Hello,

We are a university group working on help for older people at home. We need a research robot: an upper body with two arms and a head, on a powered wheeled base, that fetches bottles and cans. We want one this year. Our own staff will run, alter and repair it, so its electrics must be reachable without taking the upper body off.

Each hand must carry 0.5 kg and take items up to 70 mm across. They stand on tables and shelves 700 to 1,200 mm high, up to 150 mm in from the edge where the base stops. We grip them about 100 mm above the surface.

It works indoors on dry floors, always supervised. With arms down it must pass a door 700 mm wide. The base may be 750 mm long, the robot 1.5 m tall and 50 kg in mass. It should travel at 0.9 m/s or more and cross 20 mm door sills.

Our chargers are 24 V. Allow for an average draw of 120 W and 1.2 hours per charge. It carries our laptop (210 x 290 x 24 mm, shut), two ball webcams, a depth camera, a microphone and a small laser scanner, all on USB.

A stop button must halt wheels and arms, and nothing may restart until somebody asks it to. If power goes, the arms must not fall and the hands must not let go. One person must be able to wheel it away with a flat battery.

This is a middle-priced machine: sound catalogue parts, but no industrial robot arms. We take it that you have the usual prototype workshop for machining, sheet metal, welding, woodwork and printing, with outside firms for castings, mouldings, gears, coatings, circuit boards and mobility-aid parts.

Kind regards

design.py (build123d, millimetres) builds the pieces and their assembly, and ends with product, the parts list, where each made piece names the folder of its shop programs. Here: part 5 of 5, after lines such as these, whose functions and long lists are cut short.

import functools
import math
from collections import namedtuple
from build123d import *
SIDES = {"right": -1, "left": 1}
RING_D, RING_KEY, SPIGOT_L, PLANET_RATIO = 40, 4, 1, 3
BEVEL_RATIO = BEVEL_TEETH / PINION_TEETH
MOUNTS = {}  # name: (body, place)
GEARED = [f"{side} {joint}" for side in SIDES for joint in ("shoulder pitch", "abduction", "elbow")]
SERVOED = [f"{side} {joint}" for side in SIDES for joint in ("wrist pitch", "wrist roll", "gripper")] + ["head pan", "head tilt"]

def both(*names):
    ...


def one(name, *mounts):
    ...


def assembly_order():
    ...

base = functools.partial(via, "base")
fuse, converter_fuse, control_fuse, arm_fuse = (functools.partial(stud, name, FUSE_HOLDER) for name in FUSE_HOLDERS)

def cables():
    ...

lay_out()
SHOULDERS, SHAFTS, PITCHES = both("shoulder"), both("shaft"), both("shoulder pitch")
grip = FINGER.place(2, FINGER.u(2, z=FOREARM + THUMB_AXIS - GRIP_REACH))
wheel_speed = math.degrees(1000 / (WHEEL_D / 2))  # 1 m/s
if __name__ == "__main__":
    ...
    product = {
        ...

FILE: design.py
        "couples": [
            *({"follows": f"{side} shoulder pitch rotor", "drive": f"{side} shoulder pitch", "ratio": PLANET_RATIO, "unit": True,
               "between": [one("Planetary sun", f"{side} shoulder pitch rotor"), one("Planet carrier", f"{side} shaft")]} for side in SIDES),
            *({"follows": f"{side} pot gear", "drive": f"{side} shoulder pitch", "ratio": -1, "between": [one("Pot gear", f"{side} shoulder pitch wiper"), one("Shoulder gear", f"{side} shaft")]} for side in SIDES),
            *({"follows": f"{side} {joint} rotor", "drive": f"{side} {joint}", "ratio": way * s * BEVEL_RATIO, "between": [one("Bevel pinion", f"{side} {joint} rotor"), one("Bevel gear", f"{side} {joint} fork")]}
              for side, s in SIDES.items() for joint, way in (("abduction", -1), ("elbow", 1))),
        ],
        # The gear motors give 3.4 N m at their rated 0.7 A, and 4.7 at the drivers' limit; the planetary set passes 93 % of it, the bevel pair with its pin 92 %.
        # Without drive power, or while the controller is not running, each gear motor is shorted and its brake closes: it holds 13.4 N m at the shoulder's pitch and 11.1 at the bevel joints, and a firm hand pushes it through.
        # The wheel controller ramps at 1.5 m/s2, which keeps the casters down, and holds reversing to 0.5 m/s; when the wheel brakes close in reverse, the anti-tip rollers catch the robot.
        "drives": [
            *({"joint": f"{side} wheel", "by": [one("Hub drive case", f"{side} hub"), one("Hub drive output", f"{side} wheel")], "rated": 15, "peak": 30, "speed": round(wheel_speed), "brake": True} for side in SIDES),
            *({"joint": joint, "by": [one("Gearmotor case", f"{joint} motor"), one("Gearmotor shaft", f"{joint} rotor")], **({"rated": 9.4, "peak": 13} if joint in PITCHES else {"rated": 7.8, "peak": 10.5}), "speed": 45, "brake": True} for joint in GEARED),
            *({"joint": joint, "by": [one("Servo case", f"{joint} case"), one("Servo output", f"{joint} horn")], **({"rated": 0.65, "peak": 2.3} if joint in both("gripper") else {"rated": 1.3, "peak": 3}), "speed": 300}
              for joint in SERVOED),
        ],
        "tools": [{"on": one("Finger", hand), "at": list((MOUNTS[hand][1] * grip).position), "payload_kg": 0.5} for hand in both("hand")],
        "rolls": {"along": [0, -1, 0], "wheels": [pair for side in SIDES for pair in ([f"{side} wheel", one("Tyre", f"{side} wheel")], [f"{side} caster wheel", one("Caster wheel", f"{side} caster wheel")])]},
        # Rails:
        #   24 V, 40 A       battery, through the dock's plus stud and the main fuse; every return ends on the dock's minus stud (4 mm2)
        #   24 V drives      main fuse, contactor, then the wheel controller in the dock (2 x 10 A peak, 4 mm2) and, behind a 7.5 A fuse, the six drivers in a chain (6 x 1.03 A peak with the brakes, plus and minus 1.5 mm2 each)
        #   24 V converter   main fuse, a 15 A fuse, converter (10 A peak, 1.5 mm2)
        #   24 V control     main fuse, a 3 A fuse, main toggle; from there the converter's enable input, and through the stop button the drive toggle (0.3 A, 0.5 mm2).
        #                    That feeds the contactor's coil through the start switch, or through the contactor's own first auxiliary contact: after a stop nothing has power until start is pressed
        #   7.4 V, 20 A      converter to the controller board (plus and minus 4 mm2 each), for eight servos of 1 A rated and 2.5 A stalled. Each gripper has a 3.15 A fuse, each wrist and the head a 6.3 A fuse;
        #                    all lie behind one switch, which the stop button's second contact and the contactor's second auxiliary contact hold on in series
        #   19 V, 3.5 A      converter to the laptop and the USB hub
        #   5 V, 0.5 A each  USB hub to the controller's logic, scanner, two webcams, depth camera, microphone and wheel controller
        # Loads and inputs:
        #   wheel motors, their brakes and encoders    one screened lead each to the dock; the brakes close without drive power, and each drive's hand lever frees its wheel
        #   six gear motors and their brakes           a four-core lead each from drivers 1 to 6 (right pitch, abduction, elbow, then left); each takes its two inputs and the run line of its relay and brake from the controller
        #   six potentiometers                         a three-core lead each to the controller's 12-bit converter
        #   eight servos                               a three-core lead each from the controller's PWM outputs
        #   compass                                    a four-core lead to the controller's I2C bus
        #   two toggles and the start switch           five wires to the switch plug
        #   stop button                                four wires to the rear panel's plug; one contact opens the contactor, the other, at the controller, cuts power and pulses of all eight servos and drops the drivers' relays and brakes
        #   charge socket                              plus, minus and the battery's thermistor, through the rear panel's plug to the dock; the charger stops when the cells warm up
        "cables": cables(),
        "order": assembly_order(),
        "show": [
            {"move": {"roll": 400, "head pan": 35, "right abduction": 25, "left abduction": 25, "left elbow": -15}, "seconds": 1.5},
            {"move": {"right shoulder pitch": 65, "right elbow": 15, "right gripper": 22, "head pan": -30, "head tilt": -25, "left shoulder pitch": 45, "left wrist pitch": 30}, "seconds": 1.6},
            {"move": {"right abduction": 10, "right elbow": 45, "right wrist pitch": 20, "right gripper": -18, "left gripper": 40, "left wrist roll": 45}, "seconds": 1.1},
            {"move": {"right shoulder pitch": 112, "right wrist pitch": -25, "right wrist roll": 40, "head pan": -10, "head tilt": 15, "left elbow": 25}, "seconds": 1.3},
            {"move": {"roll": 0, "right shoulder pitch": 80, "right wrist pitch": 0, "right wrist roll": 0, "head pan": 0, "head tilt": 0, "left wrist roll": 0}, "seconds": 1.3},
        ],
        "spec": {"grams": 41400, "size": [None, None, 1340], "volts": 24, "watts": 120, "run_hours": 1.2},
    }
